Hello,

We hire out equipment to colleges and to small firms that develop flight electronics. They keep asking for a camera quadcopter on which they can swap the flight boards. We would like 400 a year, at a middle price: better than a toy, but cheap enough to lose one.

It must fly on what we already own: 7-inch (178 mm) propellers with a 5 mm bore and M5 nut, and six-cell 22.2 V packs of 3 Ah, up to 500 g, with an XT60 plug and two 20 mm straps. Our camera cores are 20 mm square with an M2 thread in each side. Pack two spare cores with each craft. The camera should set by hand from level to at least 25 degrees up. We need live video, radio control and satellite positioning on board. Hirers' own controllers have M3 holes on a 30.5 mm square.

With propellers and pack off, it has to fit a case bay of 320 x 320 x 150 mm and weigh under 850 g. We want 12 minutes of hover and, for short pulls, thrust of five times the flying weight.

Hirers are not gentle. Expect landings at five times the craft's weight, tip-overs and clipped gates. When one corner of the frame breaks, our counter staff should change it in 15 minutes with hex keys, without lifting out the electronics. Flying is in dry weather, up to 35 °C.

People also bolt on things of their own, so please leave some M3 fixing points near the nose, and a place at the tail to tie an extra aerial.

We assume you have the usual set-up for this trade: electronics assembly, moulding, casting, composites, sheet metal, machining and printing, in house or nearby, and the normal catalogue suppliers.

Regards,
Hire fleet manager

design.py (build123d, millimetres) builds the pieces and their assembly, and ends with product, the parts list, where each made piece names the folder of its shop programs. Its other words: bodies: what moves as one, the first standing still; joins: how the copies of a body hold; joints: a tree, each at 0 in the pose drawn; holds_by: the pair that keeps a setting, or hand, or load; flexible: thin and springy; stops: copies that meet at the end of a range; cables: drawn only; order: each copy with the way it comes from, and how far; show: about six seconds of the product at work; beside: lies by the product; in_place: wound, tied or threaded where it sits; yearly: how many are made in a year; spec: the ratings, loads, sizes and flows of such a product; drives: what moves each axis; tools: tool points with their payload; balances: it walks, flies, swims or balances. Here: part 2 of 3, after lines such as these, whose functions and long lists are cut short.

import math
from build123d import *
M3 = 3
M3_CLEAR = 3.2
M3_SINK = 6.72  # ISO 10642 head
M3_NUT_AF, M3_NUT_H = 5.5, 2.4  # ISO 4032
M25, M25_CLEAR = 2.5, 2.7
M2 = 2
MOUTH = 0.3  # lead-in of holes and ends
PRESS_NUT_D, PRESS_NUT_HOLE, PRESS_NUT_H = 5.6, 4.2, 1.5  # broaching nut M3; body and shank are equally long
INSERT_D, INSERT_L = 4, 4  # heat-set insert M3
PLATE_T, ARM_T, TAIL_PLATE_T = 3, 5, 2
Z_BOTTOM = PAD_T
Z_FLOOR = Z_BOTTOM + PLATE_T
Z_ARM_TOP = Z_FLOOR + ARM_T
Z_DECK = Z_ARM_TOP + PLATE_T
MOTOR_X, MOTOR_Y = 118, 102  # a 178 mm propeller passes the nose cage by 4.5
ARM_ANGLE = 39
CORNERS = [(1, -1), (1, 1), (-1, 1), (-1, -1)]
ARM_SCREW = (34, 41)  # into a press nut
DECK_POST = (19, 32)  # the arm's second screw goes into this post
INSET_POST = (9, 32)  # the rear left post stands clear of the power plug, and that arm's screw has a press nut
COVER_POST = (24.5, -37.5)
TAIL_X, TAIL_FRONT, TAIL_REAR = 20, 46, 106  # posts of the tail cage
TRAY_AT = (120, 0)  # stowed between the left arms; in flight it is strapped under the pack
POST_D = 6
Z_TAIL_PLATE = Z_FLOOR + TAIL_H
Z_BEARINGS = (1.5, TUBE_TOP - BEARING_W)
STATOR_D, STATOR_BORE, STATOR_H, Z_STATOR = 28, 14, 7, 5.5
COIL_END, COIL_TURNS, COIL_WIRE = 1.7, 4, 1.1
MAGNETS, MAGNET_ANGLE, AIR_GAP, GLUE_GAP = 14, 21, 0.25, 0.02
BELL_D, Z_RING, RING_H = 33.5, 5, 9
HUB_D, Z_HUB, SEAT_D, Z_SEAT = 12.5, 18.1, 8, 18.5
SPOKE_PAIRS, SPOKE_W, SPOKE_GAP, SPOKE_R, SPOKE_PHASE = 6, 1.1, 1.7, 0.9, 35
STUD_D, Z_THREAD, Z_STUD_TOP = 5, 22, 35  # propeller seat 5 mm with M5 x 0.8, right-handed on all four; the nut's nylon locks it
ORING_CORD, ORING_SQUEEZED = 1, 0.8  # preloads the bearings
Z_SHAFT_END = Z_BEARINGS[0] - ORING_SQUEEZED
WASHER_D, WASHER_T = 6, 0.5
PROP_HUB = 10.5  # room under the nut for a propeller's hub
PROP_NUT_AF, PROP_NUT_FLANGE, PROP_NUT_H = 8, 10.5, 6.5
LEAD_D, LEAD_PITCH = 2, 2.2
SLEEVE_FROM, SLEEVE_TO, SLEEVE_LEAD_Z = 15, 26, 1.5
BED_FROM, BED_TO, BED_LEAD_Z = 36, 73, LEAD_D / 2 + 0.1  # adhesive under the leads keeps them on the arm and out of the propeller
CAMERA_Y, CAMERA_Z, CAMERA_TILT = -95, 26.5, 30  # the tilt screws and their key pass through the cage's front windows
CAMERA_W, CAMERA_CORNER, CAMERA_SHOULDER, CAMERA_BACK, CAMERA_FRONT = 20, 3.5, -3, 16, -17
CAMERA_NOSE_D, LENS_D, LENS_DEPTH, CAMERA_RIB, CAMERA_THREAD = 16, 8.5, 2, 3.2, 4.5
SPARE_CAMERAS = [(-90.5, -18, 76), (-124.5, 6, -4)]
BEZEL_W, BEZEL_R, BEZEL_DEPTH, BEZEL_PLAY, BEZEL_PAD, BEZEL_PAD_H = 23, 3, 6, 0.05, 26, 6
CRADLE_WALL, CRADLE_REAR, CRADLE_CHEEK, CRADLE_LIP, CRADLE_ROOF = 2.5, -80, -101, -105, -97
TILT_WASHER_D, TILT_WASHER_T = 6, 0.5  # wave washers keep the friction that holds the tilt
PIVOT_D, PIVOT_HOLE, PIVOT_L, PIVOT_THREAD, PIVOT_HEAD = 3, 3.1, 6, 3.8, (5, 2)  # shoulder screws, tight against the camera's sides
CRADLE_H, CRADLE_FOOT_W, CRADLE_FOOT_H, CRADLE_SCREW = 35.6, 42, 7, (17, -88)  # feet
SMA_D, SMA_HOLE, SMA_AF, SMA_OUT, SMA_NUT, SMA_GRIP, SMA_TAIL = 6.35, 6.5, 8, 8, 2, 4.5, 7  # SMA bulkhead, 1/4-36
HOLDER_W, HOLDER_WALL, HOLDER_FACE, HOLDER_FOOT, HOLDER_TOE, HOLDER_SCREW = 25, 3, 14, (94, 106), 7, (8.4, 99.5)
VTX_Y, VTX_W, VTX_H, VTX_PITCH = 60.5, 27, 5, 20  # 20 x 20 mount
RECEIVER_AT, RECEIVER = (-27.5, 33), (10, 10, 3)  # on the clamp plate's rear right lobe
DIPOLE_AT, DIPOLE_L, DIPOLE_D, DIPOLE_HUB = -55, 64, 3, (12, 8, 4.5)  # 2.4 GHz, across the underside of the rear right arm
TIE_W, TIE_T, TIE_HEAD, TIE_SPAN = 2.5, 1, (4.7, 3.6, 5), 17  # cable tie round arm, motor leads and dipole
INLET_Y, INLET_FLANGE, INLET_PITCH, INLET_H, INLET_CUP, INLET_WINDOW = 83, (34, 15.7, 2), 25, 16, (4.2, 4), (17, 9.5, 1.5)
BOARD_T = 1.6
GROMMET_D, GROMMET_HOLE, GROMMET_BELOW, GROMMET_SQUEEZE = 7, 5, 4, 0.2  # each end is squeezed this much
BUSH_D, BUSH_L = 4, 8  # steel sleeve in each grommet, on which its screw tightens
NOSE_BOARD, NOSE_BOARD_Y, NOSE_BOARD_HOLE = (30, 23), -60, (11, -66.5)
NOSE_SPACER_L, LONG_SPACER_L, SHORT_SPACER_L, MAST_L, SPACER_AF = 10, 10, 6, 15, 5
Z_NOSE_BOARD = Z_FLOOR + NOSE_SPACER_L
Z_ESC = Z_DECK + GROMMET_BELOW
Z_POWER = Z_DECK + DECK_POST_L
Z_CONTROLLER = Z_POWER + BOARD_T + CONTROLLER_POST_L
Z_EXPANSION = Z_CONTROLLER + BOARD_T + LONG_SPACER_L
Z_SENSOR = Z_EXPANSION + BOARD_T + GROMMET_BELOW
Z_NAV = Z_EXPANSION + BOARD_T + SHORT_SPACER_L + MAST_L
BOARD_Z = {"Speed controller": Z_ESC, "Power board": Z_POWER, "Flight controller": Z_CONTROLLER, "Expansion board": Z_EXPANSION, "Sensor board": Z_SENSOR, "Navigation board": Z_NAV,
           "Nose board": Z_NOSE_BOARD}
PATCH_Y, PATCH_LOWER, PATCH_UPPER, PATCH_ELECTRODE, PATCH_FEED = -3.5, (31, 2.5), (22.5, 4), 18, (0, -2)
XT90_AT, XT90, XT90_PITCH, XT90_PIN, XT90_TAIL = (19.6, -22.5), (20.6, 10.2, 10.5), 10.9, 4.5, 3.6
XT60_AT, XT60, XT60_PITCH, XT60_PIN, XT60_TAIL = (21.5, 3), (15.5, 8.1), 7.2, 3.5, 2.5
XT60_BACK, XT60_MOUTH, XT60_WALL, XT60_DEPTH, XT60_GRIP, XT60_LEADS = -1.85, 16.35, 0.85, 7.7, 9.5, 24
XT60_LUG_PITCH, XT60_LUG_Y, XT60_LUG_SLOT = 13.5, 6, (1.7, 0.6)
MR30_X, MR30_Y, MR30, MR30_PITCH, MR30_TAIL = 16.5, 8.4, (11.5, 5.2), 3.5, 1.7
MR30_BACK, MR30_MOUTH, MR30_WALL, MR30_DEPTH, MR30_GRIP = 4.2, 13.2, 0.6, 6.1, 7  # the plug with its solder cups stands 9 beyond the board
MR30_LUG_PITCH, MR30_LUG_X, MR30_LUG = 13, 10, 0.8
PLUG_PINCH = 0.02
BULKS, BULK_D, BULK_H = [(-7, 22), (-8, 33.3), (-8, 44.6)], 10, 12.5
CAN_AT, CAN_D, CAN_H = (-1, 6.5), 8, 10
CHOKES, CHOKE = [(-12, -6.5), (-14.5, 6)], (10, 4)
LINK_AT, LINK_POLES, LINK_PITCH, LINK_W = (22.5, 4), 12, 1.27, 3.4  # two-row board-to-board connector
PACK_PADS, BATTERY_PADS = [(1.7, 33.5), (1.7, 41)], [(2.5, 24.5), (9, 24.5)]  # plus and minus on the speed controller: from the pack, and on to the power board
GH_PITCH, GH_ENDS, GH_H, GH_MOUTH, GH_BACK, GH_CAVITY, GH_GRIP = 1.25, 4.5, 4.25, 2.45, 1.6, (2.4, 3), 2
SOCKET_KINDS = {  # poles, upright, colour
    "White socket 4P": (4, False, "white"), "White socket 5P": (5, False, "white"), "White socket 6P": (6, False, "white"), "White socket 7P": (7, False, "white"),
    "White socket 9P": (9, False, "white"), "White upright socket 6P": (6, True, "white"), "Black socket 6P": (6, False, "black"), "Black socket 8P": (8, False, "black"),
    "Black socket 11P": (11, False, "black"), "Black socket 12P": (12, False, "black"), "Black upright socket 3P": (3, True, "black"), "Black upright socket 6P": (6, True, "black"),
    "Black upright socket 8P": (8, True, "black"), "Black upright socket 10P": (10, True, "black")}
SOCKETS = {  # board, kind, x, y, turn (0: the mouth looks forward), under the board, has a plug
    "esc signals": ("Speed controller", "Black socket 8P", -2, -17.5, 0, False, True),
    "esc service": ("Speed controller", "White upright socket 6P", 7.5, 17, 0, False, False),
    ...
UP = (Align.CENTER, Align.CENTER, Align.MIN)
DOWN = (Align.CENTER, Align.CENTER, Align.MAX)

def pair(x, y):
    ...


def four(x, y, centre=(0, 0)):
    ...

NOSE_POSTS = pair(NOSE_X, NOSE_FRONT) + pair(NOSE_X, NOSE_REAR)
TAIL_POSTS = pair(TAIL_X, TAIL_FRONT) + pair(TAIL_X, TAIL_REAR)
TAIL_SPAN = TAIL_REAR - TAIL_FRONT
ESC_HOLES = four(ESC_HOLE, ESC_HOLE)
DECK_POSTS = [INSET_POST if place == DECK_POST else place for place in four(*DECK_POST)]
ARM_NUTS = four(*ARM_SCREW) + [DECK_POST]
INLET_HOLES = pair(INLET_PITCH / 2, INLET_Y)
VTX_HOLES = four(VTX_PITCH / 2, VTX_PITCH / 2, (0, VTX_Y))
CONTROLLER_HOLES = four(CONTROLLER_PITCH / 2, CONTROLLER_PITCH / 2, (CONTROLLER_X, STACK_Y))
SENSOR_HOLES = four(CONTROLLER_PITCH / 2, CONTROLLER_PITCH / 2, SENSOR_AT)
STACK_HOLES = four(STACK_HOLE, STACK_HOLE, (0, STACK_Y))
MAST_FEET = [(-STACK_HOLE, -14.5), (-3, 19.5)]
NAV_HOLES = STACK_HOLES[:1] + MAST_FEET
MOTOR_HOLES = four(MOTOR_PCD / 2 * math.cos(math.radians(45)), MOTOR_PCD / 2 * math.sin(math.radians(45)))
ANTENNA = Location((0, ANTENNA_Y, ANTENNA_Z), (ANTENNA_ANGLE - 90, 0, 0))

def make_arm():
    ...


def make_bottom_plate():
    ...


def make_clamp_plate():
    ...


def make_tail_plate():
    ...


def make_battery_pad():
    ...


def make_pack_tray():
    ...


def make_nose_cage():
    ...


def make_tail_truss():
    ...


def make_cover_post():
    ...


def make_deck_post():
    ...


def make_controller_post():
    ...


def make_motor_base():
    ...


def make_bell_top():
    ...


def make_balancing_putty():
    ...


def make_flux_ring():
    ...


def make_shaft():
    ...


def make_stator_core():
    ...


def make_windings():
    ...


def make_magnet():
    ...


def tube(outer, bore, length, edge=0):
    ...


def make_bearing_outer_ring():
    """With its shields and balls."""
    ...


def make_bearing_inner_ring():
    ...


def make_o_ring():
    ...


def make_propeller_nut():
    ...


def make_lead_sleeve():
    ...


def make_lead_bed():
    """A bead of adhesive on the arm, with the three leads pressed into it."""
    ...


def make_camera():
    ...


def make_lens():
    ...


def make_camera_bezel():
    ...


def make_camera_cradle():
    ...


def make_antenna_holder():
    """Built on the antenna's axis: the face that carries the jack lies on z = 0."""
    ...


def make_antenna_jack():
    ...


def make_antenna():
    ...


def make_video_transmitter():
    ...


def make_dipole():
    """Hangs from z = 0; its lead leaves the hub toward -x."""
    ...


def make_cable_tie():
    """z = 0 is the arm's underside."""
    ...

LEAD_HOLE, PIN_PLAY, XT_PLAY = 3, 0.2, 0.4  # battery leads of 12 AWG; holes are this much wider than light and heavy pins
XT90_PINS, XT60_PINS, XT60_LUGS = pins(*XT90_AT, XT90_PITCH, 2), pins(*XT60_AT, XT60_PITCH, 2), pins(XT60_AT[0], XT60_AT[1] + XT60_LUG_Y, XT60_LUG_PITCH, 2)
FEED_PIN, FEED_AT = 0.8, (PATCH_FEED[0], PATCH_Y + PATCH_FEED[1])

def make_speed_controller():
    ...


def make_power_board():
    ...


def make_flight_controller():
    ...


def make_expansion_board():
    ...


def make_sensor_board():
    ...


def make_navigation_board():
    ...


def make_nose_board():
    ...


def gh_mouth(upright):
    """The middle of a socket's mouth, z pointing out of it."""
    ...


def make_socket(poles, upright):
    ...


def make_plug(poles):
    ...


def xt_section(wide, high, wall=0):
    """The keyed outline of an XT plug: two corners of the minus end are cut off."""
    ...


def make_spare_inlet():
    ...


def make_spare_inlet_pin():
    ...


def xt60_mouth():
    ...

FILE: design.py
def make_battery_inlet():
    (wide, high), long = XT60, XT60_MOUTH - XT60_BACK
    back = xt60_mouth().offset(-long)
    with BuildPart() as inlet:
        with BuildSketch(back):
            RectangleRounded(wide, high, 1.2)
        extrude(amount=long)
        chamfer(inlet.edges().group_by(Axis.Y)[0], 1)
        with BuildSketch(back.offset(5)):  # seam of the back cover
            Rectangle(wide + 1, high + 1)
            RectangleRounded(wide - 0.5, high - 0.5, 1, mode=Mode.SUBTRACT)
        extrude(amount=0.4, mode=Mode.SUBTRACT)
        with BuildSketch(back):
            SlotOverall(4.5, 1.4)
        extrude(amount=1, mode=Mode.SUBTRACT)
        with Locations((0, XT60_LUG_Y, high)), GridLocations(wide - 5, 0, 2, 1):  # dimples
            Hole(0.6, 0.5)
        extrude(xt60_mouth() * xt_section(wide, high, XT60_WALL), amount=-XT60_DEPTH, mode=Mode.SUBTRACT)
        with Locations(xt60_mouth().offset(-XT60_DEPTH)), GridLocations(XT60_PITCH, 0, 2, 1):
            Cylinder(XT60_PIN / 2, XT60_DEPTH - 1, align=UP)
        with Locations((0, 0, -BOARD_T - 1)):
            with GridLocations(XT60_PITCH, 0, 2, 1):
                Cylinder(XT60_TAIL / 2, BOARD_T + 2, align=UP)
            with Locations(pair(XT60_LUG_PITCH / 2, XT60_LUG_Y)):
                Box(XT60_LUG_SLOT[1] - PIN_PLAY, XT60_LUG_SLOT[0] - 2 * PIN_PLAY, BOARD_T + 2, align=UP)
    return inlet.part


def make_power_plug():
    """Lies as it is plugged in; its tails point down."""
    wide, high = XT60
    with BuildPart() as plug:
        with BuildSketch(xt60_mouth()) as grip:
            Rectangle(wide - 1, high)
            chamfer(grip.vertices(), 2)
        extrude(amount=XT60_GRIP)
        chamfer(plug.edges().group_by(Axis.Y)[-1], 0.6)
        extrude(xt60_mouth() * xt_section(wide, high, XT60_WALL - PLUG_PINCH), amount=-XT60_DEPTH)
        with Locations(xt60_mouth()), GridLocations(XT60_PITCH, 0, 2, 1):
            Cylinder(XT60_PIN / 2, XT60_DEPTH, align=DOWN, mode=Mode.SUBTRACT)
        with Locations([(x, y, 1) for x, y in pair(XT60_PITCH / 2, XT60_LEADS)]):  # sleeved solder joints
            Cylinder(INLET_CUP[0] / 2, INLET_CUP[1] + 1, align=DOWN)
    return plug.part


def make_pack_inlet():
    """The flange lies on z = 0, and the mouth is flush with it."""
    long, wide, thick = INLET_FLANGE
    with BuildPart() as inlet:
        with BuildSketch():
            RectangleRounded(long, wide, 4)
        extrude(amount=thick)
        extrude(Rot(0, 0, 180) * xt_section(*XT60), amount=INLET_H)
        extrude(Rot(0, 0, 180) * xt_section(*XT60, XT60_WALL), amount=XT60_DEPTH, mode=Mode.SUBTRACT)
        with GridLocations(INLET_PITCH, 0, 2, 1):
            Hole(M3_CLEAR / 2)
        with GridLocations(XT60_PITCH, 0, 2, 1):
            with Locations((0, 0, XT60_DEPTH)):
                Cylinder(XT60_PIN / 2, XT60_DEPTH - 1, align=DOWN)
            with Locations((0, 0, INLET_H)):  # sleeved solder cups
                Cylinder(INLET_CUP[0] / 2, INLET_CUP[1], align=UP)
    return inlet.part


def motor_mouth():
    return Plane((MR30_MOUTH, 0, MR30[1] / 2), (0, 1, 0), (1, 0, 0))


def make_motor_socket():
    wide, high = MR30
    with BuildPart() as socket:
        with BuildSketch(motor_mouth()):
            RectangleRounded(wide, high, 0.6)
        extrude(amount=MR30_BACK - MR30_MOUTH)
        with Locations((MR30_LUG_X, 0)):  # the lugs take the plug's pull
            Box(2, MR30_LUG_PITCH + 1, 1, align=UP)
            with GridLocations(0, MR30_LUG_PITCH, 1, 2):
                Cylinder(MR30_LUG / 2, BOARD_T + 0.8, align=DOWN)
        extrude(motor_mouth() * xt_section(wide, high, MR30_WALL), amount=-MR30_DEPTH, mode=Mode.SUBTRACT)
        with BuildSketch(motor_mouth().offset(MR30_BACK - MR30_MOUTH)):  # bent pins
            with GridLocations(MR30_PITCH, 0, 3, 1):
                Circle(MR30_TAIL / 2 - 0.05)
        extrude(amount=-MR30_BACK)
        with Locations((0, 0, -BOARD_T - 0.8)), GridLocations(0, MR30_PITCH, 1, 3):
            Cylinder(MR30_TAIL / 2, BOARD_T + 0.8 + (high + MR30_TAIL) / 2, align=UP)
    return socket.part


def make_motor_plug():
    wide, high = MR30
    with BuildPart() as plug:
        with BuildSketch():
            RectangleRounded(wide, high, 0.6)
        extrude(amount=MR30_GRIP)
        with BuildSketch(Plane.XY.offset(2), Plane.XY.offset(4)):  # finger grooves
            Rectangle(wide + 1, high + 1)
            RectangleRounded(wide - 0.6, high - 0.6, 0.4, mode=Mode.SUBTRACT)
        extrude(amount=0.6, mode=Mode.SUBTRACT)
        extrude(xt_section(wide, high, MR30_WALL - PLUG_PINCH), amount=-MR30_DEPTH)
    return plug.part


def make_can_capacitor(d, high):
    with BuildPart() as can:
        Cylinder(d / 2, high, align=UP)
        fillet(can.edges().group_by(Axis.Z)[-1], 0.6)
        with BuildSketch():
            RectangleRounded(d + 0.3, d + 0.3, 2)
        extrude(amount=1.5)
    return can.part


def block(wide, long, high, radius):
    with BuildPart() as body:
        with BuildSketch():
            RectangleRounded(wide, long, radius)
        extrude(amount=high)
    return body.part


def make_lower_patch():
    with BuildPart() as patch:
        add(block(PATCH_LOWER[0], PATCH_LOWER[0], PATCH_LOWER[1], 2))
        with Locations(PATCH_FEED):
            Cylinder(FEED_PIN / 2, BOARD_T + 0.8, align=DOWN)
    return patch.part


def make_patch_electrode():
    with BuildPart() as electrode:
        add(block(PATCH_ELECTRODE, PATCH_ELECTRODE, 0.2, 1.5))
        with Locations(PATCH_FEED):
            Cone(1.2, 0.6, 0.8, align=UP)
    return electrode.part


# Standard parts


def make_button_screw(d, length):
    head, high, key = {3: (5.7, 1.65, 2), 2.5: (4.7, 1.4, 1.5)}[d]
    with BuildPart() as screw:
        with BuildSketch(Plane.XZ):
            with BuildLine():
                Polyline((0.21 * head, high), (0, high), (0, -length), (0.38 * d, -length), (d / 2, 0.12 * d - length), (d / 2, 0), (head / 2, 0), (head / 2, 0.15 * high))
                RadiusArc((head / 2, 0.15 * high), (0.21 * head, high), -0.6 * head)
            make_face()
        revolve(axis=Axis.Z)
        with BuildSketch(Plane.XY.offset(high)):
            RegularPolygon(key / 2, 6, major_radius=False)
        extrude(amount=-0.65 * high, mode=Mode.SUBTRACT)
    return screw.part


def make_cap_screw(length):
    d, head, key = M3, 5.5, 2.5
    with BuildPart() as screw:
        Cylinder(head / 2, d, align=UP)
        chamfer(screw.edges().group_by(Axis.Z)[-1], 0.1 * d)
        Cylinder(d / 2, length, align=DOWN)
        chamfer(screw.edges().group_by(Axis.Z)[0], 0.12 * d)
        with BuildSketch(Plane.XY.offset(d)):
            RegularPolygon(key / 2, 6, major_radius=False)
        extrude(amount=-0.55 * d, mode=Mode.SUBTRACT)
    return screw.part


def make_shoulder_screw():
    head, high = PIVOT_HEAD
    with BuildPart() as screw:
        Cylinder(head / 2, high, align=UP)
        chamfer(screw.edges().group_by(Axis.Z)[-1], MOUTH)
        Cylinder(PIVOT_D / 2, PIVOT_L, align=DOWN)
        Cylinder(M2 / 2, PIVOT_L + PIVOT_THREAD, align=DOWN)
        chamfer(screw.edges().group_by(Axis.Z)[0], MOUTH)
        with BuildSketch(Plane.XY.offset(high)):
            RegularPolygon(1, 6, major_radius=False)
        extrude(amount=-1.3, mode=Mode.SUBTRACT)
    return screw.part


def make_countersunk_screw(length):
    with BuildPart() as screw:
        Cone(M3 / 2, M3_SINK / 2, (M3_SINK - M3) / 2, align=DOWN)
        Cylinder(M3 / 2, length, align=DOWN)
        chamfer(screw.edges().group_by(Axis.Z)[0], MOUTH)
        with BuildSketch():
            RegularPolygon(1, 6, major_radius=False)
        extrude(amount=-1.2, mode=Mode.SUBTRACT)
    return screw.part


def make_hexagon(across, bore, high, stud=0, depth=None):
    """A nut or spacer; with a stud below, its tapped hole is blind."""
    with BuildPart() as hexagon:
        Cylinder(0.59 * across, high, align=UP)
        chamfer(hexagon.edges().filter_by(GeomType.CIRCLE), 0.08 * across)
        with BuildSketch():
            RegularPolygon(across / 2, 6, major_radius=False)
        extrude(amount=high, mode=Mode.INTERSECT)
        with Locations((0, 0, high)):
            Cylinder(bore / 2, depth or high, align=DOWN, mode=Mode.SUBTRACT)
        if stud:
            Cylinder(bore / 2, stud, align=DOWN)
            chamfer(hexagon.edges().group_by(Axis.Z)[0], MOUTH)
    return hexagon.part


def make_press_nut():
    with BuildPart() as nut:
        Cylinder(PRESS_NUT_D / 2, PRESS_NUT_H, align=UP)
        Cylinder(PRESS_NUT_HOLE / 2, PRESS_NUT_H, align=DOWN)
        chamfer(nut.edges().group_by(Axis.Z)[-1], MOUTH)
        Hole(M3 / 2)
    return nut.part


def make_insert():
    with BuildPart() as insert:
        Cylinder(INSERT_D / 2, INSERT_L, align=DOWN)
        Hole(M3 / 2)
    return insert.part


def make_grommet():
    """z = 0 is the board's underside."""
    with BuildPart() as grommet:
        with Locations((0, 0, BOARD_T)):
            Cylinder(GROMMET_D / 2, BUSH_L - GROMMET_BELOW - BOARD_T + GROMMET_SQUEEZE, align=UP)
        Cylinder(GROMMET_D / 2, GROMMET_BELOW + GROMMET_SQUEEZE, align=DOWN)
        Cylinder(GROMMET_HOLE / 2, BOARD_T, align=UP)
        fillet(grommet.edges().group_by(Axis.Z)[0] + grommet.edges().group_by(Axis.Z)[-1], 0.8)
        Hole(BUSH_D / 2)
    return grommet.part


# Places

OVER = Rot(0, 180, 0)
MOTORS = [Location((sx * MOTOR_X, sy * MOTOR_Y, Z_ARM_TOP), (0, 0, math.degrees(math.atan2(sy * math.sin(math.radians(ARM_ANGLE)), sx * math.cos(math.radians(ARM_ANGLE)))))) for sx, sy in CORNERS]
ARMS = [m * (Pos(0, 0, -ARM_T) if sx * sy > 0 else Rot(180, 0, 0)) for m, (sx, sy) in zip(MOTORS, CORNERS)]  # two of the four lie upside down
ROTORS = [Location((x, y, Z_ARM_TOP), (0, 0, SPOKE_PHASE)) for x, y in four(MOTOR_X, MOTOR_Y)]
CAMERA = Pos(0, CAMERA_Y, CAMERA_Z)
PIVOTS = [CAMERA * Rot(0, turn, 0) * Pos(0, 0, BEZEL_PAD / 2 + CRADLE_WALL) for turn in (90, -90)]
CAMERAS = [CAMERA] + [Location((x, y, CAMERA_W / 2), (0, 0, turn)) for x, y, turn in SPARE_CAMERAS]
MOTOR_SOCKETS = [Location((x, y, Z_ESC + BOARD_T), (0, 0, 0 if x > 0 else 180)) for x, y in four(MR30_X, MR30_Y)]
PATCH = Pos(0, PATCH_Y, Z_NAV + BOARD_T)
XT60_PLACE = Pos(*XT60_AT, Z_POWER + BOARD_T)
DIPOLE = MOTORS[2] * Pos(DIPOLE_AT, 0, -ARM_T)


def at(places, z, turn=Location()):
    return [Pos(x, y, z) * turn for x, y in places]


def socket_place(name):
    on, _, x, y, turn, under, _ = SOCKETS[name]
    return Location((x, y, BOARD_Z[on] + (0 if under else BOARD_T)), (0, 0, turn)) * (OVER if under else Location())


def plug_place(name):
    return socket_place(name) * gh_mouth(SOCKET_KINDS[SOCKETS[name][1]][1]).location


def plug_kind(name):
    poles, _, colour = SOCKET_KINDS[SOCKETS[name][1]]
    return f"{colour.capitalize()} plug {poles}P"


def sockets_of(kind):
    return [name for name, row in SOCKETS.items() if row[1] == kind]


def plugs_of(kind):
    return [name for name, row in SOCKETS.items() if row[6] and plug_kind(name) == kind]


def sockets(kind):
    shape = make_socket(*SOCKET_KINDS[kind][:2])
    return [socket_place(name) * shape for name in sockets_of(kind)]


def plugs(kind):
    shape = make_plug(SOCKET_KINDS[SOCKETS[plugs_of(kind)[0]][1]][0])
    return [plug_place(name) * shape for name in plugs_of(kind)]


def copies(shape, places):
    return [place * shape for place in places]


# Cables

LOOM_D, LOOM_LAY = 0.95, 1.05  # wires of 28 AWG, and the radius on which six of them are twisted
LOOM_COLOURS = ["#d9772e plastic", "black rubber", "#8a4a2a plastic", "#e0914a plastic", "black rubber", "#b5552b plastic"]
NAVIGATION_SPINE = [(-7.5, -38.5, 116.5), (-8.5, -42, 103), (-7, -42.5, 76), (-6, -42.5, 51), (-4, -46, 39.5), (-6, -51.5, 31.5)]
ESC_SPINE = [(-7, -38, 82.5), (-4.5, -40.5, 73), (-1, -40.5, 59), (1, -40, 47), (-1, -39, 35.5), (-2, -34, 26)]
NOSE_SPINE = [(-3.5, -38.5, 82.5), (-1.5, -41.5, 73), (2, -42, 59), (4, -42, 47), (4, -45, 38.5), (5.5, -51, 31.5)]
HEAVY_D, COAX_D = 4, 1.4  # silicone leads of 12 AWG; coaxial pigtails


def cable(d, finish, points, first, last, bodies=None):
    """A cable through points; it leaves along first and arrives along last."""
    points = [Vector(p) for p in points]
    ways = [Vector(first), *((b - a).normalized() + (c - b).normalized() for a, b, c in zip(points, points[1:], points[2:])), Vector(last)]
    return {"d": d, "finish": finish, "through": [[body, list(p), list(way.normalized())] for body, p, way in zip(bodies or ["frame"] * len(points), points, ways)]}


def pole(name, k=None):
    """Where the wire of pole k leaves a plug (its middle, if k is left out), and which way."""
    place, poles = plug_place(name), SOCKET_KINDS[SOCKETS[name][1]][0]
    point = (place * Pos(0 if k is None else (k - (poles + 1) / 2) * GH_PITCH, 0, GH_GRIP)).position
    return point, Plane(place).z_dir


def loom(start, starts, spine, end, ends, turns):
    """Wires twisted about a spine from one plug to another."""
    path, steps, wires = Spline(*spine), round(5 * turns) + 2, []
    for n, (i, k) in enumerate(zip(starts, ends)):
        (a, out), (b, back), points = pole(start, i), pole(end, k), []
        for s in range(steps + 1):
            along = path % (s / steps)
            across = (Vector(1, 0, 0) - along * along.X).normalized()
            angle = 2 * math.pi * (n / len(starts) + turns * s / steps)
            points.append(path @ (s / steps) + (across * math.cos(angle) + along.cross(across) * math.sin(angle)) * LOOM_LAY)
        wires.append(cable(LOOM_D, LOOM_COLOURS[n], [a, *points, b], out, -back))
    return wires


def motor_lead(sx, sy, lane):
    """One phase: from its plug over the clamp plate, along the arm and through the sleeve to the windings."""
    arm, r = Location((MOTOR_X, MOTOR_Y, Z_ARM_TOP), (0, 0, ARM_ANGLE)), BED_LEAD_Z
    x, y, z = MR30_X + MR30_MOUTH + MR30_GRIP, MR30_Y + lane * MR30_PITCH, Z_ESC + BOARD_T + MR30[1] / 2
    bow = 9 - lane * LEAD_PITCH
    points = [(x, y, z), (x + 0.7 * bow, y + 0.3 * bow, z - 0.8), (x + bow, y + bow, z - 2.6), (x + bow, 34 + lane, Z_DECK + r + 0.8)]
    stations = [(-85, PLATE_T), (-BED_TO, r + 0.4), (-BED_FROM, r), (-SLEEVE_TO, SLEEVE_LEAD_Z), (-SLEEVE_FROM - 1, SLEEVE_LEAD_Z), (-10.5, Z_STATOR - COIL_END - r)]
    points += [tuple((arm * Pos(u, lane * LEAD_PITCH, w)).position) for u, w in stations]
    last = (arm * Pos(1, 0, 0.4)).position - arm.position
    return cable(LEAD_D, "black rubber", [(sx * x, sy * y, z) for x, y, z in points], (sx, 0, 0), (sx * last.X, sy * last.Y, last.Z))


def pack_lead(k):
    """From the pack's inlet over the video transmitter to the speed controller, in a braided sleeve."""
    x, z = (0.5 - k) * XT60_PITCH, Z_FLOOR + INLET_H + INLET_CUP[1]
    way = [[(5.5, 66, 35.5), (5, 47, 35)], [(-2, 66, 34), (0.8, 51, 30)]][k]
    return cable(HEAVY_D, "black rubber", [(x, INLET_Y, z), *way, (*PACK_PADS[k], Z_ESC + BOARD_T)], (0, -0.6, 0.8), (0, -0.4, -0.9))


def battery_lead(k, finish):
    """From the speed controller up to the power plug, bowed so that the plug can be drawn."""
    end = (XT60_PLACE * Pos((0.5 - k) * XT60_PITCH, XT60_LEADS, -INLET_CUP[1])).position
    return cable(HEAVY_D, finish, [(*BATTERY_PADS[k], Z_ESC + BOARD_T), [(17, 21, 38), (19, 28, 35)][k], end], [(0.3, -0.3, 0.9), (0.6, 0.1, 0.8)][k], (0, 0, 1))


def tail_lead(name, way):
    """Four wires side by side down the back of the stack."""
    return [cable(LOOM_D, "black rubber", [pole(name, k)[0], *(Vector(p) + (2.5 - k, 0, 0) for p in way)], pole(name)[1], BELOW) for k in range(1, 5)]


def dipole_lead():
    """From the receiver over the clamp plate's edge and under the arm."""
    start = Vector(*RECEIVER_AT, Z_DECK) + (0, RECEIVER[1] / 2, RECEIVER[2] / 2)
    way = [(DIPOLE * Pos(*p)).position for p in ((-43, -15.5, 6), (-32, -14, 0.5), (-20, -5, -2), (-DIPOLE_HUB[0] / 2, 0, -DIPOLE_HUB[2] / 2))]
    return cable(COAX_D, "black rubber", [start, start + (-0.7, 7, -0.3), *way], (0, 1, 0), Plane(DIPOLE).x_dir)


def video_pigtail():
    """From the antenna's jack past the pack's inlet to the transmitter."""
    way = [(-1, 96.5, 12.5), (-7, 90.5, 15), (-11, INLET_Y, 15.5), (-6, VTX_Y + VTX_W / 2 - 2, Z_FLOOR + VTX_H + COAX_D / 2)]
    return cable(COAX_D, "black rubber", [(ANTENNA * Pos(0, 0, -HOLDER_WALL - SMA_TAIL)).position, *way], -ALONG_ANTENNA, (0.5, -0.8, -0.2))


def camera_lead(k, finish):
    end, up = pole("nose camera", k)
    back = Vector(end.X, CAMERA_Y + CAMERA_BACK, CAMERA_Z + 3)
    return cable(LOOM_D, finish, [back, end + (0, -5, 9), end], (0, 1, 0.2), -up, ["camera", "frame", "frame"])


def power_lead(k):
    """A slack bow behind the stack, plugged in once both boards are fast."""
    (a, up), (b, out) = pole("power out", k), pole("power in", 9 - k)
    return cable(LOOM_D, "black rubber", [a, a + (0, 3, 6), a + (0, 7, 14), b + (0, 6, 0), b], up, -out)


def gyro_lead(k):
    """A slack loop round the expansion board's right edge, so that it carries no shake."""
    (a, out), (b, back) = pole("gyros out", k), pole("gyros in", k)
    return cable(LOOM_D, "black rubber", [a, (b.X - 1, a.Y, a.Z - 0.5), (b.X - 8.5, a.Y, (a.Z + b.Z) / 2), b], out, -back)


if __name__ == "__main__":
    m3x6, m3x8, m25x5, m25x6 = [make_button_screw(*size) for size in ((M3, 6), (M3, 8), (M25, 5), (M25, 6))]
    press_nut, insert, grommet, sunk_screw = make_press_nut(), make_insert(), make_grommet(), make_countersunk_screw(8)
    assembly = Compound(children=[
        Pos(0, 0, Z_BOTTOM) * make_bottom_plate(),  # Bottom plate-1
        make_battery_pad(),  # Battery pad-1
        Pos(*TRAY_AT, 0) * make_pack_tray(),  # Pack tray-1
        *copies(make_arm(), ARMS),  # Arm
        Pos(0, 0, Z_ARM_TOP) * make_clamp_plate(),  # Clamp plate-1
        *copies(press_nut, at(ARM_NUTS, Z_DECK) + at(ESC_HOLES, Z_BOTTOM, OVER)),  # Press nut
        *copies(make_button_screw(M3, 14), at(four(*ARM_SCREW), Z_BOTTOM, OVER)),  # Outer arm screw
        *copies(make_button_screw(M3, 16), at(four(*DECK_POST), Z_BOTTOM, OVER)),  # Inner arm screw
        *copies(make_cover_post(), at(pair(*COVER_POST), Z_DECK)),  # Cover post
        *copies(sunk_screw, at(pair(*COVER_POST), Z_ARM_TOP, OVER)),  # Cover post screw
        Pos(*INSET_POST, Z_ARM_TOP) * OVER * sunk_screw,  # Deck post screw-1
        Pos(0, 0, Z_FLOOR) * make_nose_cage(),  # Nose cage-1
        *copies(make_tail_truss(), at(pair(TAIL_X, TAIL_FRONT + TAIL_SPAN / 2), Z_FLOOR)),  # Tail truss
        Pos(0, 0, Z_TAIL_PLATE) * make_tail_plate(),  # Tail plate-1
        *copies(m3x8, at(NOSE_POSTS + TAIL_POSTS, Z_BOTTOM, OVER) + at(TAIL_POSTS, Z_TAIL_PLATE + TAIL_PLATE_T)),  # Cage screw
        *copies(make_motor_base(), MOTORS),  # Motor base
        *copies(make_stator_core(), MOTORS),  # Stator core
        *copies(make_windings(), MOTORS),  # Stator windings
        *copies(make_lead_sleeve(), MOTORS),  # Lead sleeve
        *copies(make_lead_bed(), MOTORS),  # Lead bed
        *copies(make_bearing_outer_ring(), [m * Pos(0, 0, z) for m in MOTORS for z in Z_BEARINGS]),  # Bearing outer ring
        *copies(make_bearing_inner_ring(), [m * Pos(0, 0, z) for m in ROTORS for z in Z_BEARINGS]),  # Bearing inner ring
        *copies(make_shaft(), ROTORS),  # Shaft
        *copies(make_bell_top(), ROTORS),  # Bell top
        *copies(make_flux_ring(), [m * Pos(0, 0, Z_RING) for m in ROTORS]),  # Flux ring
        *copies(make_magnet(), [m * Rot(0, 0, 360 / MAGNETS * k) for m in ROTORS for k in range(MAGNETS)]),  # Magnet
        *copies(make_balancing_putty(), ROTORS),  # Balancing putty
        *copies(make_o_ring(), [m * Pos(0, 0, Z_SHAFT_END + ORING_SQUEEZED / 2) for m in ROTORS]),  # Preload O-ring
        *copies(tube(WASHER_D, M25_CLEAR, WASHER_T), [m * Pos(0, 0, Z_SHAFT_END - WASHER_T) for m in ROTORS]),  # Shaft washer
        *copies(m25x5, [m * Pos(0, 0, Z_SHAFT_END - WASHER_T) * OVER for m in ROTORS]),  # Shaft screw
        *copies(make_propeller_nut(), [m * Pos(0, 0, Z_SEAT + PROP_HUB) for m in ROTORS]),  # Propeller nut
        *copies(m3x8, [m * place for m in MOTORS for place in at(MOTOR_HOLES, -ARM_T, OVER)]),  # Motor screw
        Pos(0, 0, Z_FLOOR) * make_camera_cradle(),  # Camera cradle-1
        CAMERA * Rot(90, 0, 0) * make_camera_bezel(),  # Camera bezel-1
        *copies(make_camera(), CAMERAS),  # Camera
        *copies(make_lens(), CAMERAS),  # Camera lens
        *copies(tube(TILT_WASHER_D, M3_CLEAR, TILT_WASHER_T), PIVOTS),  # Tilt spring washer
        *copies(make_shoulder_screw(), [pivot * Pos(0, 0, TILT_WASHER_T) for pivot in PIVOTS]),  # Tilt screw
        ANTENNA * make_antenna_holder(),  # Antenna holder-1
        *copies(insert, at(pair(*CRADLE_SCREW) + pair(*HOLDER_SCREW), Z_FLOOR, OVER)),  # Insert
        *copies(m3x8, at(pair(*CRADLE_SCREW) + pair(*HOLDER_SCREW) + pair(*NOSE_BOARD_HOLE) + VTX_HOLES + INLET_HOLES, Z_BOTTOM, OVER)),  # Floor screw
        ANTENNA * make_antenna_jack(),  # Antenna jack-1
        ANTENNA * make_hexagon(SMA_AF, SMA_D, SMA_NUT),  # Antenna jack nut-1
        ANTENNA * make_antenna(),  # Antenna-1
        Pos(0, VTX_Y, Z_FLOOR) * make_video_transmitter(),  # Video transmitter-1
        Pos(*RECEIVER_AT, Z_DECK) * block(*RECEIVER, 0.5),  # Receiver-1
        DIPOLE * make_dipole(),  # Receiver antenna-1
        DIPOLE * Pos(-TIE_W, 0, 0) * make_cable_tie(),  # Cable tie-1
        Pos(0, INLET_Y, Z_FLOOR) * make_pack_inlet(),  # Pack inlet-1
        *copies(make_hexagon(M3_NUT_AF, M3, M3_NUT_H), at(INLET_HOLES, Z_FLOOR + INLET_FLANGE[2]) + at(SENSOR_HOLES, Z_EXPANSION, OVER)),  # Nut
        *copies(tube(POST_D, M3, NOSE_SPACER_L, 0.2), at(pair(*NOSE_BOARD_HOLE), Z_FLOOR)),  # Nose spacer
        Pos(0, 0, Z_NOSE_BOARD) * make_nose_board(),  # Nose board-1
        Pos(0, 0, Z_ESC) * make_speed_controller(),  # Speed controller-1
        *copies(make_can_capacitor(BULK_D, BULK_H), at(BULKS, Z_ESC + BOARD_T)),  # Bulk capacitor
        *copies(grommet, at(ESC_HOLES, Z_ESC)),  # Grommet
        *copies(tube(BUSH_D, M3_CLEAR, BUSH_L), at(ESC_HOLES, Z_DECK) + at(SENSOR_HOLES, Z_EXPANSION + BOARD_T)),  # Grommet sleeve
        *copies(make_cap_screw(20), at(ESC_HOLES, Z_DECK + BUSH_L)),  # Stack screw
        *copies(make_motor_socket(), MOTOR_SOCKETS),  # Motor socket
        *copies(make_motor_plug(), [place * motor_mouth().location for place in MOTOR_SOCKETS]),  # Motor plug
        *copies(make_deck_post(), at(DECK_POSTS, Z_DECK)),  # Deck post
        Pos(0, 0, Z_POWER) * make_power_board(),  # Power board-1
        *copies(m3x6, at(DECK_POSTS, Z_POWER + BOARD_T) + at(CONTROLLER_HOLES, Z_POWER, OVER) + at(pair(*NOSE_BOARD_HOLE), Z_NOSE_BOARD + BOARD_T)),  # Board screw
        Pos(*XT90_AT, Z_POWER + BOARD_T) * make_spare_inlet(),  # Spare inlet-1
        *copies(make_spare_inlet_pin(), at(XT90_PINS, Z_POWER + BOARD_T)),  # Spare inlet pin
        XT60_PLACE * make_battery_inlet(),  # Battery inlet-1
        XT60_PLACE * make_power_plug(),  # Power plug-1
        Pos(*CAN_AT, Z_POWER + BOARD_T) * make_can_capacitor(CAN_D, CAN_H),  # Can capacitor-1
        *copies(block(CHOKE[0], CHOKE[0], CHOKE[1], 1), at(CHOKES, Z_POWER + BOARD_T)),  # Choke
        *copies(make_controller_post(), at(CONTROLLER_HOLES, Z_POWER + BOARD_T)),  # Controller post
        Pos(0, 0, Z_CONTROLLER) * make_flight_controller(),  # Flight controller-1
        *copies(m3x6, at(CONTROLLER_HOLES, Z_CONTROLLER + BOARD_T)),  # Controller screw
        *copies(make_hexagon(SPACER_AF, M25, LONG_SPACER_L), at(STACK_HOLES, Z_CONTROLLER + BOARD_T)),  # Long spacer
        *copies(block(LINK_W, LINK_POLES * LINK_PITCH, LONG_SPACER_L / 2, 0.3), at([LINK_AT], Z_CONTROLLER + BOARD_T) + at([LINK_AT], Z_EXPANSION, OVER)),  # Board link
        Pos(0, 0, Z_EXPANSION) * make_expansion_board(),  # Expansion board-1

        Pos(0, 0, Z_SENSOR) * make_sensor_board(),  # Sensor board-1
        *copies(grommet, at(SENSOR_HOLES, Z_SENSOR)),  # Sensor grommet
        *copies(make_cap_screw(12), at(SENSOR_HOLES, Z_EXPANSION + BOARD_T + BUSH_L)),  # Sensor screw
        *copies(make_hexagon(SPACER_AF, M25, SHORT_SPACER_L, 6, 4.5), at(STACK_HOLES + MAST_FEET, Z_EXPANSION + BOARD_T)),  # Short spacer
        *copies(make_hexagon(SPACER_AF, M25, 2), at(MAST_FEET, Z_EXPANSION, OVER)),  # Spacer nut
        *copies(make_hexagon(SPACER_AF, M25, MAST_L, 4, 6), at(NAV_HOLES, Z_NAV - MAST_L)),  # Mast
        Pos(0, 0, Z_NAV) * make_navigation_board(),  # Navigation board-1
        *copies(m25x6, at(STACK_HOLES, Z_CONTROLLER, OVER) + at(NAV_HOLES, Z_NAV + BOARD_T)),  # Spacer screw
        PATCH * make_lower_patch(),  # Lower patch-1
        PATCH * Pos(0, 0, PATCH_LOWER[1]) * block(PATCH_UPPER[0], PATCH_UPPER[0], PATCH_UPPER[1], 3),  # Upper patch-1
        PATCH * Pos(0, 0, PATCH_LOWER[1] + PATCH_UPPER[1]) * make_patch_electrode(),  # Patch electrode-1
        *sockets("White socket 4P"),  # White socket 4P
        *sockets("White socket 5P"),  # White socket 5P
        *sockets("White socket 6P"),  # White socket 6P
        *sockets("White socket 7P"),  # White socket 7P
        *sockets("White socket 9P"),  # White socket 9P
        *sockets("White upright socket 6P"),  # White upright socket 6P
        *sockets("Black socket 6P"),  # Black socket 6P
        *sockets("Black socket 8P"),  # Black socket 8P
        *sockets("Black socket 11P"),  # Black socket 11P
        *sockets("Black socket 12P"),  # Black socket 12P
        *sockets("Black upright socket 3P"),  # Black upright socket 3P
        *sockets("Black upright socket 6P"),  # Black upright socket 6P
        *sockets("Black upright socket 8P"),  # Black upright socket 8P
        *sockets("Black upright socket 10P"),  # Black upright socket 10P
        *plugs("White plug 4P"),  # White plug 4P
        *plugs("White plug 5P"),  # White plug 5P
        *plugs("Black plug 3P"),  # Black plug 3P
        *plugs("Black plug 6P"),  # Black plug 6P
        *plugs("Black plug 8P"),  # Black plug 8P
        *plugs("Black plug 10P"),  # Black plug 10P
        *plugs("Black plug 11P"),  # Black plug 11P
        *plugs("Black plug 12P"),  # Black plug 12P
    ])


def names(piece, *numbers):
    return [f"{piece}-{n}" for n in numbers]


def first(piece, count):
    return names(piece, *range(1, count + 1))


def thread(d, start, end, male=False, at=(0, 0)):
    return {"male": male, "d": d, "pitch": {M2: 0.4, M25: 0.45, M3: 0.5, STUD_D: 0.8, SMA_D: 0.706}[d], "from": [*at, start], "to": [*at, end]}


def made(folder, material, finish):
    return {"folder": folder, "material": material, "finish": finish}


def bought(name, material, finish, grams, *threads):
    return {"bought": name, "material": material, "finish": finish, "grams": grams, **({"threads": list(threads)} if threads else {})}


def standard(name, finish="blackened steel"):
    return {"bought": name, "finish": finish}


def put(copies, way=(0, 0, 1), travel=20):
    return {"put": [copies] if isinstance(copies, str) else copies, "from": list(way), "travel": travel}


def socket_copy(name):
    return f"{SOCKETS[name][1]}-{sockets_of(SOCKETS[name][1]).index(name) + 1}"


def plug_copy(name):
    return f"{plug_kind(name)}-{plugs_of(plug_kind(name)).index(name) + 1}"


def sockets_on(on):
    return [put(socket_copy(name), BELOW if row[5] else ABOVE, 10) for name, row in SOCKETS.items() if row[0] == on]


def plug_in(*which):
    return [put(plug_copy(name), pole(name)[1], 6) for name in which]


def magnets(n):
    return names("Magnet", *range((n - 1) * MAGNETS + 1, n * MAGNETS + 1))


def rings(which, n):
    return names(f"Bearing {which} ring", 2 * n - 1, 2 * n)


def motor_steps(n):
    lower, upper = zip(rings("outer", n), rings("inner", n))
    rotor = [{"put": [f"Bell top-{n}"]}, put(f"Shaft-{n}", BELOW, 25), put(f"Flux ring-{n}", BELOW), put(magnets(n), BELOW), {"put": [f"Balancing putty-{n}"], "in_place": "poured"}]
    motor = [{"put": [f"Motor base-{n}"]}, put(list(lower), BELOW, 10), put(list(upper), ABOVE, 10), put([f"Stator core-{n}", f"Stator windings-{n}"]), put(f"@rotor {n}", ABOVE, 25),
             put(f"Preload O-ring-{n}", BELOW, 10), put(f"Shaft washer-{n}", BELOW, 10), put(f"Shaft screw-{n}", BELOW, 10)]
    return [{"group": f"rotor {n}", "steps": rotor}, {"group": f"motor {n}", "steps": motor}, put(f"@motor {n}")]


ABOVE, BELOW, FORWARD = (0, 0, 1), (0, 0, -1), (0, -1, 0)
ALONG_ANTENNA = Plane(ANTENNA).z_dir
QUARTERS = range(1, 5)
PLUGGED = [name for name, row in SOCKETS.items() if row[6]]
ALLOY, MOTOR_ALLOY = "aluminium 6061-T6", "aluminium 7075-T6"
STATOR = "wound stator 2807, 12 slots, 1300 KV, 25.2 V 38 A"
BEARING = "deep groove ball bearing 604ZZ, 4 x 12 x 4"
CAMERA_CORE = "camera core 20 x 20, analogue video, 6 to 16 V 1 W"
SPARE_INLET = "XT90 male connector for boards, 90 A"
GROMMET = "damping grommet for a 5 mm hole, bore 4, 8.4 high"
PATCH_ANTENNA = "stacked ceramic patch antenna, GNSS L1 and L2"

product = {
    "name": "7-inch FPV quadcopter with flight stack",
    "yearly": 400,
    "pieces": {
        "Bottom plate": made("bottom_plate", "FR4", "#252527 plastic"),
        "Arm": made("arm", "FR4", "#252527 plastic"),
        "Clamp plate": made("clamp_plate", "FR4", "#252527 plastic"),
        "Pack tray": made("pack_tray", "FR4", "#252527 plastic"),
        "Tail plate": made("tail_plate", "phenolic laminate", "#38383a plastic"),
        "Battery pad": made("battery_pad", "rubber EPDM", "black rubber"),
        "Nose cage": made("nose_cage", ALLOY, "aluminium"),
        "Tail truss": made("tail_truss", "aluminium 6063-T6", "aluminium"),
        "Cover post": made("cover_post", ALLOY, "aluminium"),
        "Deck post": made("deck_post", ALLOY, "black anodised"),
        "Controller post": made("controller_post", ALLOY, "black anodised"),
        "Motor base": made("motor_base", MOTOR_ALLOY, "grey anodised"),
        "Bell top": made("bell_top", MOTOR_ALLOY, "aluminium"),
        "Flux ring": made("flux_ring", "mild steel S235", "#3a3a3c paint"),
        "Shaft": made("shaft", "stainless steel 420", "stainless steel"),
        "Camera bezel": made("camera_bezel", ALLOY, "aluminium"),
        "Camera cradle": made("camera_cradle", "ASA", "#2a2a2c plastic"),
        "Antenna holder": made("antenna_holder", "ASA", "black plastic"),
        "Speed controller": made("speed_controller", "FR4", "#1c5c3c plastic"),
        "Power board": made("power_board", "FR4", "#1f7a55 plastic"),
        "Flight controller": made("flight_controller", "FR4", "#1c5c3c plastic"),
        "Expansion board": made("expansion_board", "FR4", "#1c5c3c plastic"),
        "Sensor board": made("sensor_board", "FR4", "#1c5c3c plastic"),
        "Navigation board": made("navigation_board", "FR4", "#2a8a68 plastic"),
        "Nose board": made("nose_board", "FR4", "black plastic"),
        "Stator core": bought(STATOR, "silicon steel", "dark grey paint", 14.6),
        "Stator windings": bought(STATOR, "copper", "copper", 7.9),
        "Magnet": bought("arc magnet N52SH, 7 x 5.4 x 1.1", "neodymium", "nickel", 0.31),
        "Balancing putty": bought("balancing putty of filled epoxy resin", "epoxy resin", "#3a5a9a plastic", 0.01),
        "Bearing outer ring": bought(BEARING, "bearing steel", "steel", 1.6),
        "Bearing inner ring": bought(BEARING, "bearing steel", "steel", 0.6),
        "Lead sleeve": bought("adhesive-lined heat-shrink sleeve 9.5 x 11", "rubber", "#303032 plastic", 0.3),
        "Lead bed": bought("bead of neutral-cure silicone adhesive", "silicone", "black rubber", 0.08),
        "Preload O-ring": {"bought": "ORING 4x1"},
        "Shaft washer": {"bought": "ISO7089 M2.5"},
        "Shaft screw": standard("ISO7380 M2.5x5"),
        "Propeller nut": bought("flanged lock nut M5 with nylon insert", "steel", "zinc steel", 1.8, thread(STUD_D, 0, PROP_NUT_H)),
        "Motor screw": standard("ISO7380 M3x8"),
        "Press nut": bought("broaching press nut M3 for laminate, knurled shank", "stainless steel", "stainless steel", 0.3, thread(M3, PRESS_NUT_H, -PRESS_NUT_H)),
        "Outer arm screw": standard("ISO7380 M3x14"),
        "Inner arm screw": standard("ISO7380 M3x16"),
        "Cover post screw": standard("ISO10642 M3x8"),
        "Deck post screw": standard("ISO10642 M3x8"),
        "Cage screw": standard("ISO7380 M3x8", "dark grey paint"),
        "Floor screw": standard("ISO7380 M3x8"),
        "Stack screw": standard("ISO4762 M3x20", "stainless steel"),
        "Board screw": standard("ISO7380 M3x6", "brass"),
        "Controller screw": standard("ISO7380 M3x6"),
        "Sensor screw": standard("ISO4762 M3x12", "stainless steel"),
        "Nut": {"bought": "ISO4032 M3"},
        "Spacer screw": standard("ISO7380 M2.5x6", "stainless steel"),
        "Tilt screw": bought("shoulder screw 3 x 6 with M2 thread", "stainless steel", "blackened steel", 0.7, thread(M2, -PIVOT_L, -PIVOT_L - PIVOT_THREAD, True)),
        "Tilt spring washer": bought("light wave spring washer 6 x 3.2, free height 1.1, 60 N at 0.5", "spring steel", "blackened steel", 0.03),
        "Spacer nut": {"bought": "ISO4032 M2.5"},
        "Insert": {"bought": "INSERT M3x4"},
        "Grommet": bought(GROMMET, "silicone", "#e0ad18 plastic", 0.2),
        "Sensor grommet": bought(GROMMET, "silicone", "#5a2c20 plastic", 0.2),
        "Grommet sleeve": bought("steel spacer sleeve 4 x 3.2 x 8", "stainless steel", "stainless steel", 0.3),
        "Nose spacer": bought("aluminium round spacer M3 x 10, threaded, outside 6", "aluminium", "black anodised", 0.6, thread(M3, 0, NOSE_SPACER_L)),
        "Long spacer": bought("hexagon standoff M2.5 x 10, female-female, 5 across flats, brass", "brass", "brass", 1.5, thread(M25, 0, LONG_SPACER_L)),
        "Short spacer": bought("male-female hexagon standoff M2.5 x 6 + 6, 5 across flats, brass", "brass", "brass", 1.15, thread(M25, 0, -6, True), thread(M25, SHORT_SPACER_L, SHORT_SPACER_L - 4.5)),
        "Mast": bought("male-female hexagon standoff M2.5 x 15 + 4, 5 across flats, aluminium", "aluminium", "black anodised", 0.85, thread(M25, 0, -4, True), thread(M25, MAST_L, MAST_L - 6)),
        "Camera": bought(CAMERA_CORE, "aluminium", "#3c3c3c plastic", 25,
                         *[{"male": False, "d": M2, "pitch": 0.4, "from": [s * CAMERA_W / 2, 0, 0], "to": [s * (CAMERA_W / 2 - CAMERA_THREAD), 0, 0]} for s in (1, -1)]),
        "Camera lens": bought(CAMERA_CORE, "glass", "chrome", 0.5),
        "Antenna": bought("5.8 GHz circular-polarised antenna with SMA plug", "ABS", "black plastic", 7, thread(SMA_D, SMA_OUT - SMA_GRIP, SMA_OUT)),
        "Antenna jack": bought("SMA bulkhead jack on a coaxial pigtail", "brass", "brass", 3, thread(SMA_D, -1, SMA_OUT, True)),
        "Antenna jack nut": bought("SMA panel nut 1/4-36", "brass", "brass", 0.4, thread(SMA_D, 0, SMA_NUT)),
        "Video transmitter": bought("5.8 GHz video transmitter in a heat-sink case, 7 to 26 V 4 W", "aluminium", "black anodised", 9, *[thread(M3, 0, VTX_H, at=p) for p in four(VTX_PITCH / 2, VTX_PITCH / 2)]),
        "Receiver": bought("2.4 GHz control receiver 10 x 10 with U.FL socket, 5 V 0.5 W", "FR4", "black plastic", 0.6),
        "Receiver antenna": bought("2.4 GHz T dipole on a coaxial pigtail", "TPE", "black plastic", 1.5),
        "Cable tie": {**bought("releasable cable tie 2.5 x 100, nylon, 80 N", "PA6", "black plastic", 0.3), "flexible": True},
        "Motor socket": bought("MR30PW-M three-pole right-angle connector for boards, 15 A (30 A peak)", "PA6", "#2c2c2e plastic", 1.6),
        "Motor plug": bought("MR30-FB three-pole plug with its cover, 15 A (30 A peak)", "PA6", "#2c2c2e plastic", 1.5),
        "Spare inlet": bought(SPARE_INLET, "PA6", "#e8ac14 plastic", 1),
        "Spare inlet pin": bought(SPARE_INLET, "brass", "brass", 1.3),
        "Battery inlet": bought("XT60PW-M right-angle male connector for boards, 60 A", "PA6", "#f0b828 plastic", 4),
        "Power plug": bought("XT60 right-angle female plug, 60 A", "PA6", "#f0b828 plastic", 3.5),
        "Pack inlet": bought("XT60E-M male connector for panels, 60 A (130 A for seconds)", "PA6", "#202024 plastic", 4.5),
        "Bulk capacitor": bought("hybrid polymer capacitor 330 uF 35 V, 11 milliohm, ripple 4.8 A at 125 C, 10 x 12.5", "aluminium", "aluminium", 1.5),
        "Can capacitor": bought("aluminium electrolytic capacitor 100 uF 50 V, 8 x 10", "aluminium", "aluminium", 0.9),
        "Choke": bought("shielded power inductor 10 x 10 x 4", "ferrite", "#48484a plastic", 2.2),
        "Board link": bought("board-to-board connector 2 x 12, 1.27 mm, 10 mm mated", "PA6", "#2c2828 plastic", 0.5),
        "Lower patch": bought(PATCH_ANTENNA, "ceramic", "#ece6e0 plastic", 9),
        "Upper patch": bought(PATCH_ANTENNA, "ceramic", "#b07a60 plastic", 7),
        "Patch electrode": bought(PATCH_ANTENNA, "silver", "#f6f4f2 plastic", 0.2),
        **{kind: bought(f"JST GH socket, {poles} poles, {'top' if upright else 'side'} entry, {colour}, 1 A", "PA6", "#e6e0d6 plastic" if colour == "white" else "#202024 plastic", round(0.1 + 0.04 * poles, 2))
           for kind, (poles, upright, colour) in SOCKET_KINDS.items()},
        **{plug_kind(name): bought(f"JST GH {plug_kind(name).lower()}, 1 A", "PA6", "#e6e0d6 plastic" if "White" in plug_kind(name) else "#202024 plastic", 0.15) for name in PLUGGED},
    },
    "bodies": {
        "frame": ["Bottom plate-1"],
        **{f"rotor {n}": [f"{piece}-{n}" for piece in ("Shaft", "Bell top", "Flux ring", "Preload O-ring", "Shaft washer", "Shaft screw", "Propeller nut", "Balancing putty")] + magnets(n) + rings("inner", n) for n in QUARTERS},
        "camera": ["Camera-1", "Camera lens-1", "Camera bezel-1", *first("Tilt screw", 2), *first("Tilt spring washer", 2)],
    },
    "joins": [
        # the press nuts and inserts hold by their knurls, and the inserts are melted in; both are drawn plain
        *[[nut, "Clamp plate-1" if k < 5 else "Bottom plate-1", "press"] for k, nut in enumerate(first("Press nut", 9))],
        *[[insert, "Camera cradle-1" if k < 2 else "Antenna holder-1", "press"] for k, insert in enumerate(first("Insert", 4))],
        *[[f"{a}-{n}", f"{b}-{n}", how] for n in QUARTERS for a, b, how in (("Stator core", "Motor base", "glue"), ("Shaft", "Bell top", "press"), ("Flux ring", "Bell top", "glue"), ("Balancing putty", "Bell top", "glue"))],
        *[[ring, f"Motor base-{n}", "press"] for n in QUARTERS for ring in rings("outer", n)],
        # the shafts slide into the inner rings; the collar and the O-ring press these against their balls, and take them round
        *[[magnet, f"Flux ring-{n}", "glue"] for n in QUARTERS for magnet in magnets(n)],
        *[[f"Lead sleeve-{n}", f"Arm-{n}", "glue"] for n in QUARTERS],  # shrunk on the leads and taped down
        *[[f"Lead bed-{n}", f"Arm-{n}", "glue"] for n in QUARTERS],  # neutral-cure silicone adhesive, which bonds to the laminate and to the leads' silicone jackets
        ["Receiver-1", "Clamp plate-1", "glue"],  # foam tape
        ["Battery pad-1", "Bottom plate-1", "glue"],  # the sheet is self-adhesive
        ["Cable tie-1", "Arm-3", "tie"], ["Cable tie-1", "Receiver antenna-1", "tie"],
        # medium thread lock, which a key undoes; the frame's screws have it too
        *[[f"Shaft screw-{n}", f"Shaft-{n}", "glue"] for n in QUARTERS],
        *[[screw, f"Motor base-{k // 4 + 1}", "glue"] for k, screw in enumerate(first("Motor screw", 16))],
        *[[screw, "Camera-1", "glue"] for screw in first("Tilt screw", 2)],
        *[[socket_copy(name), f"{row[0]}-1", "solder"] for name, row in SOCKETS.items()],
        # the signal plugs latch, the others hold by their sprung contacts; both are drawn as tight housings
        *[[plug_copy(name), socket_copy(name), "press"] for name in PLUGGED],
        *[[f"Motor plug-{n}", f"Motor socket-{n}", "press"] for n in QUARTERS], ["Power plug-1", "Battery inlet-1", "press"],
        *[[part, "Speed controller-1", "solder"] for part in first("Motor socket", 4) + first("Bulk capacitor", 3)],
        *[[part, "Power board-1", "solder"] for part in first("Spare inlet pin", 2) + first("Choke", 2) + ["Battery inlet-1", "Can capacitor-1"]],
        ["Board link-1", "Flight controller-1", "solder"], ["Board link-2", "Expansion board-1", "solder"],
        ["Lower patch-1", "Navigation board-1", "solder"],  # at its feed pin; an adhesive pad carries it
    ],
    "joints": [
        *[{"name": f"rotor {n}", "type": "hinge", "on": "frame", "moves": f"rotor {n}", "at": list(place.position), "axis": [0, 0, 1]} for n, place in zip(QUARTERS, ROTORS)],
        {"name": "camera tilt", "type": "hinge", "on": "frame", "moves": "camera", "at": [0, CAMERA_Y, CAMERA_Z], "axis": [-1, 0, 0], "range": [0, CAMERA_TILT], "holds_by": ["Camera bezel-1", "Camera cradle-1"]},
    ],
    "stops": [{"joint": "camera tilt", "at": CAMERA_TILT, "between": ["Camera-1", "Camera cradle-1"]}],
    # 7.3 mN m per ampere: 18 A lasting, and a peak that each bridge limits to 37 A, which is 15 and 30 A rms in each lead; 22000 rpm with a propeller
    "drives": [{"joint": f"rotor {n}", "by": [f"Stator core-{n}", f"Flux ring-{n}"], "rated": 0.13, "peak": 0.27, "speed": 132000, "brake": False} for n in QUARTERS],
    "tools": [{"on": "Camera bezel-1", "at": [0, CAMERA_Y, CAMERA_Z], "payload_kg": 0.027}],
    "balances": True,
    "beside": ["Camera-2", "Camera lens-2", "Camera-3", "Camera lens-3", "Pack tray-1"],
    # Rails
    #   VBAT 22.2 V (25.2 V full), 11 A in hover, 45 A at the rated torque, 130 A for a second or two: six-cell pack > pack inlet > two 12 AWG leads > speed controller, with 990 uF at its pads
    #   Power board, 2.5 A: speed controller > red and black lead > power plug > fuse and diode; or, with the motors dead, bench supply > upright inlet > a fuse and diode of its own
    #   5 V 4 A and 12 V 2 A: converters on the power board; half of each > eight-wire lead > flight controller > board link, sockets and nose board; the other half at solder pads
    #   3.3 V: a regulator on each board that needs it; the sensor board takes the flight controller's
    #   Protection: the bridges have, as on such aircraft, no fuse; surge diodes on both boards clamp at 42 V, and every semiconductor on VBAT bears 60 V; the converters limit their current,
    #     and the camera and the expansion board's ports have fuses; the flight controller lands on a low pack
    # Loads and inputs
    #   Rotors 1 to 4: one three-phase bridge of the speed controller each, with its own shunt > MR30 plug > three 18 AWG leads on the arm; back-EMF stands for an encoder, and there is no brake
    #   Speed demands, and back the bridges' currents: flight controller > main loom, poles 7 to 12 > speed controller
    #   Three gyros: sensor board > eleven-wire lead > flight controller
    #   Camera, 12 V and video: main loom, poles 1 to 6 > nose board > three-wire lead
    #   Navigation board, 5 V and CAN: main loom > nose board > six-wire loom
    #   Video transmitter (12 V) and receiver (5 V): a four-wire lead each from the flight controller, and a coaxial pigtail each to its antenna
    #   Stop: the radio's disarm command or its failsafe ends the speed demands; pulling the pack's plug cuts the supply
    "cables": [
        *[motor_lead(sx, sy, lane) for sx, sy in CORNERS for lane in (-1, 0, 1)],
        pack_lead(0), pack_lead(1), battery_lead(0, "#c8282c plastic"), battery_lead(1, "black rubber"),
        *[power_lead(k) for k in range(1, 9)],
        *[gyro_lead(k) for k in range(1, 12)],
        *loom("navigation", range(1, 7), NAVIGATION_SPINE, "nose navigation", range(6, 0, -1), 3),
        *loom("main loom", range(7, 13), ESC_SPINE, "esc signals", range(7, 1, -1), 2),
        *loom("main loom", range(1, 7), NOSE_SPINE, "nose controller", range(8, 2, -1), 2),
        *[camera_lead(k, finish) for k, finish in enumerate(LOOM_COLOURS[:3], 1)],
        *tail_lead("video", [(-4, 35, 92.5), (-10.5, 40, 80), (-11, 39, 56), (-11, 39.5, 40), (-10, 51, 35), (-9, 57, 22), (-8.5, 57, Z_FLOOR + VTX_H)]),
        *tail_lead("radio", [(-14, 35.5, 90), (-16, 39.5, 79), (-22, 39, 56), (-27, 35, 34), (*RECEIVER_AT, Z_DECK + RECEIVER[2])]),
        dipole_lead(), video_pigtail(),
    ],
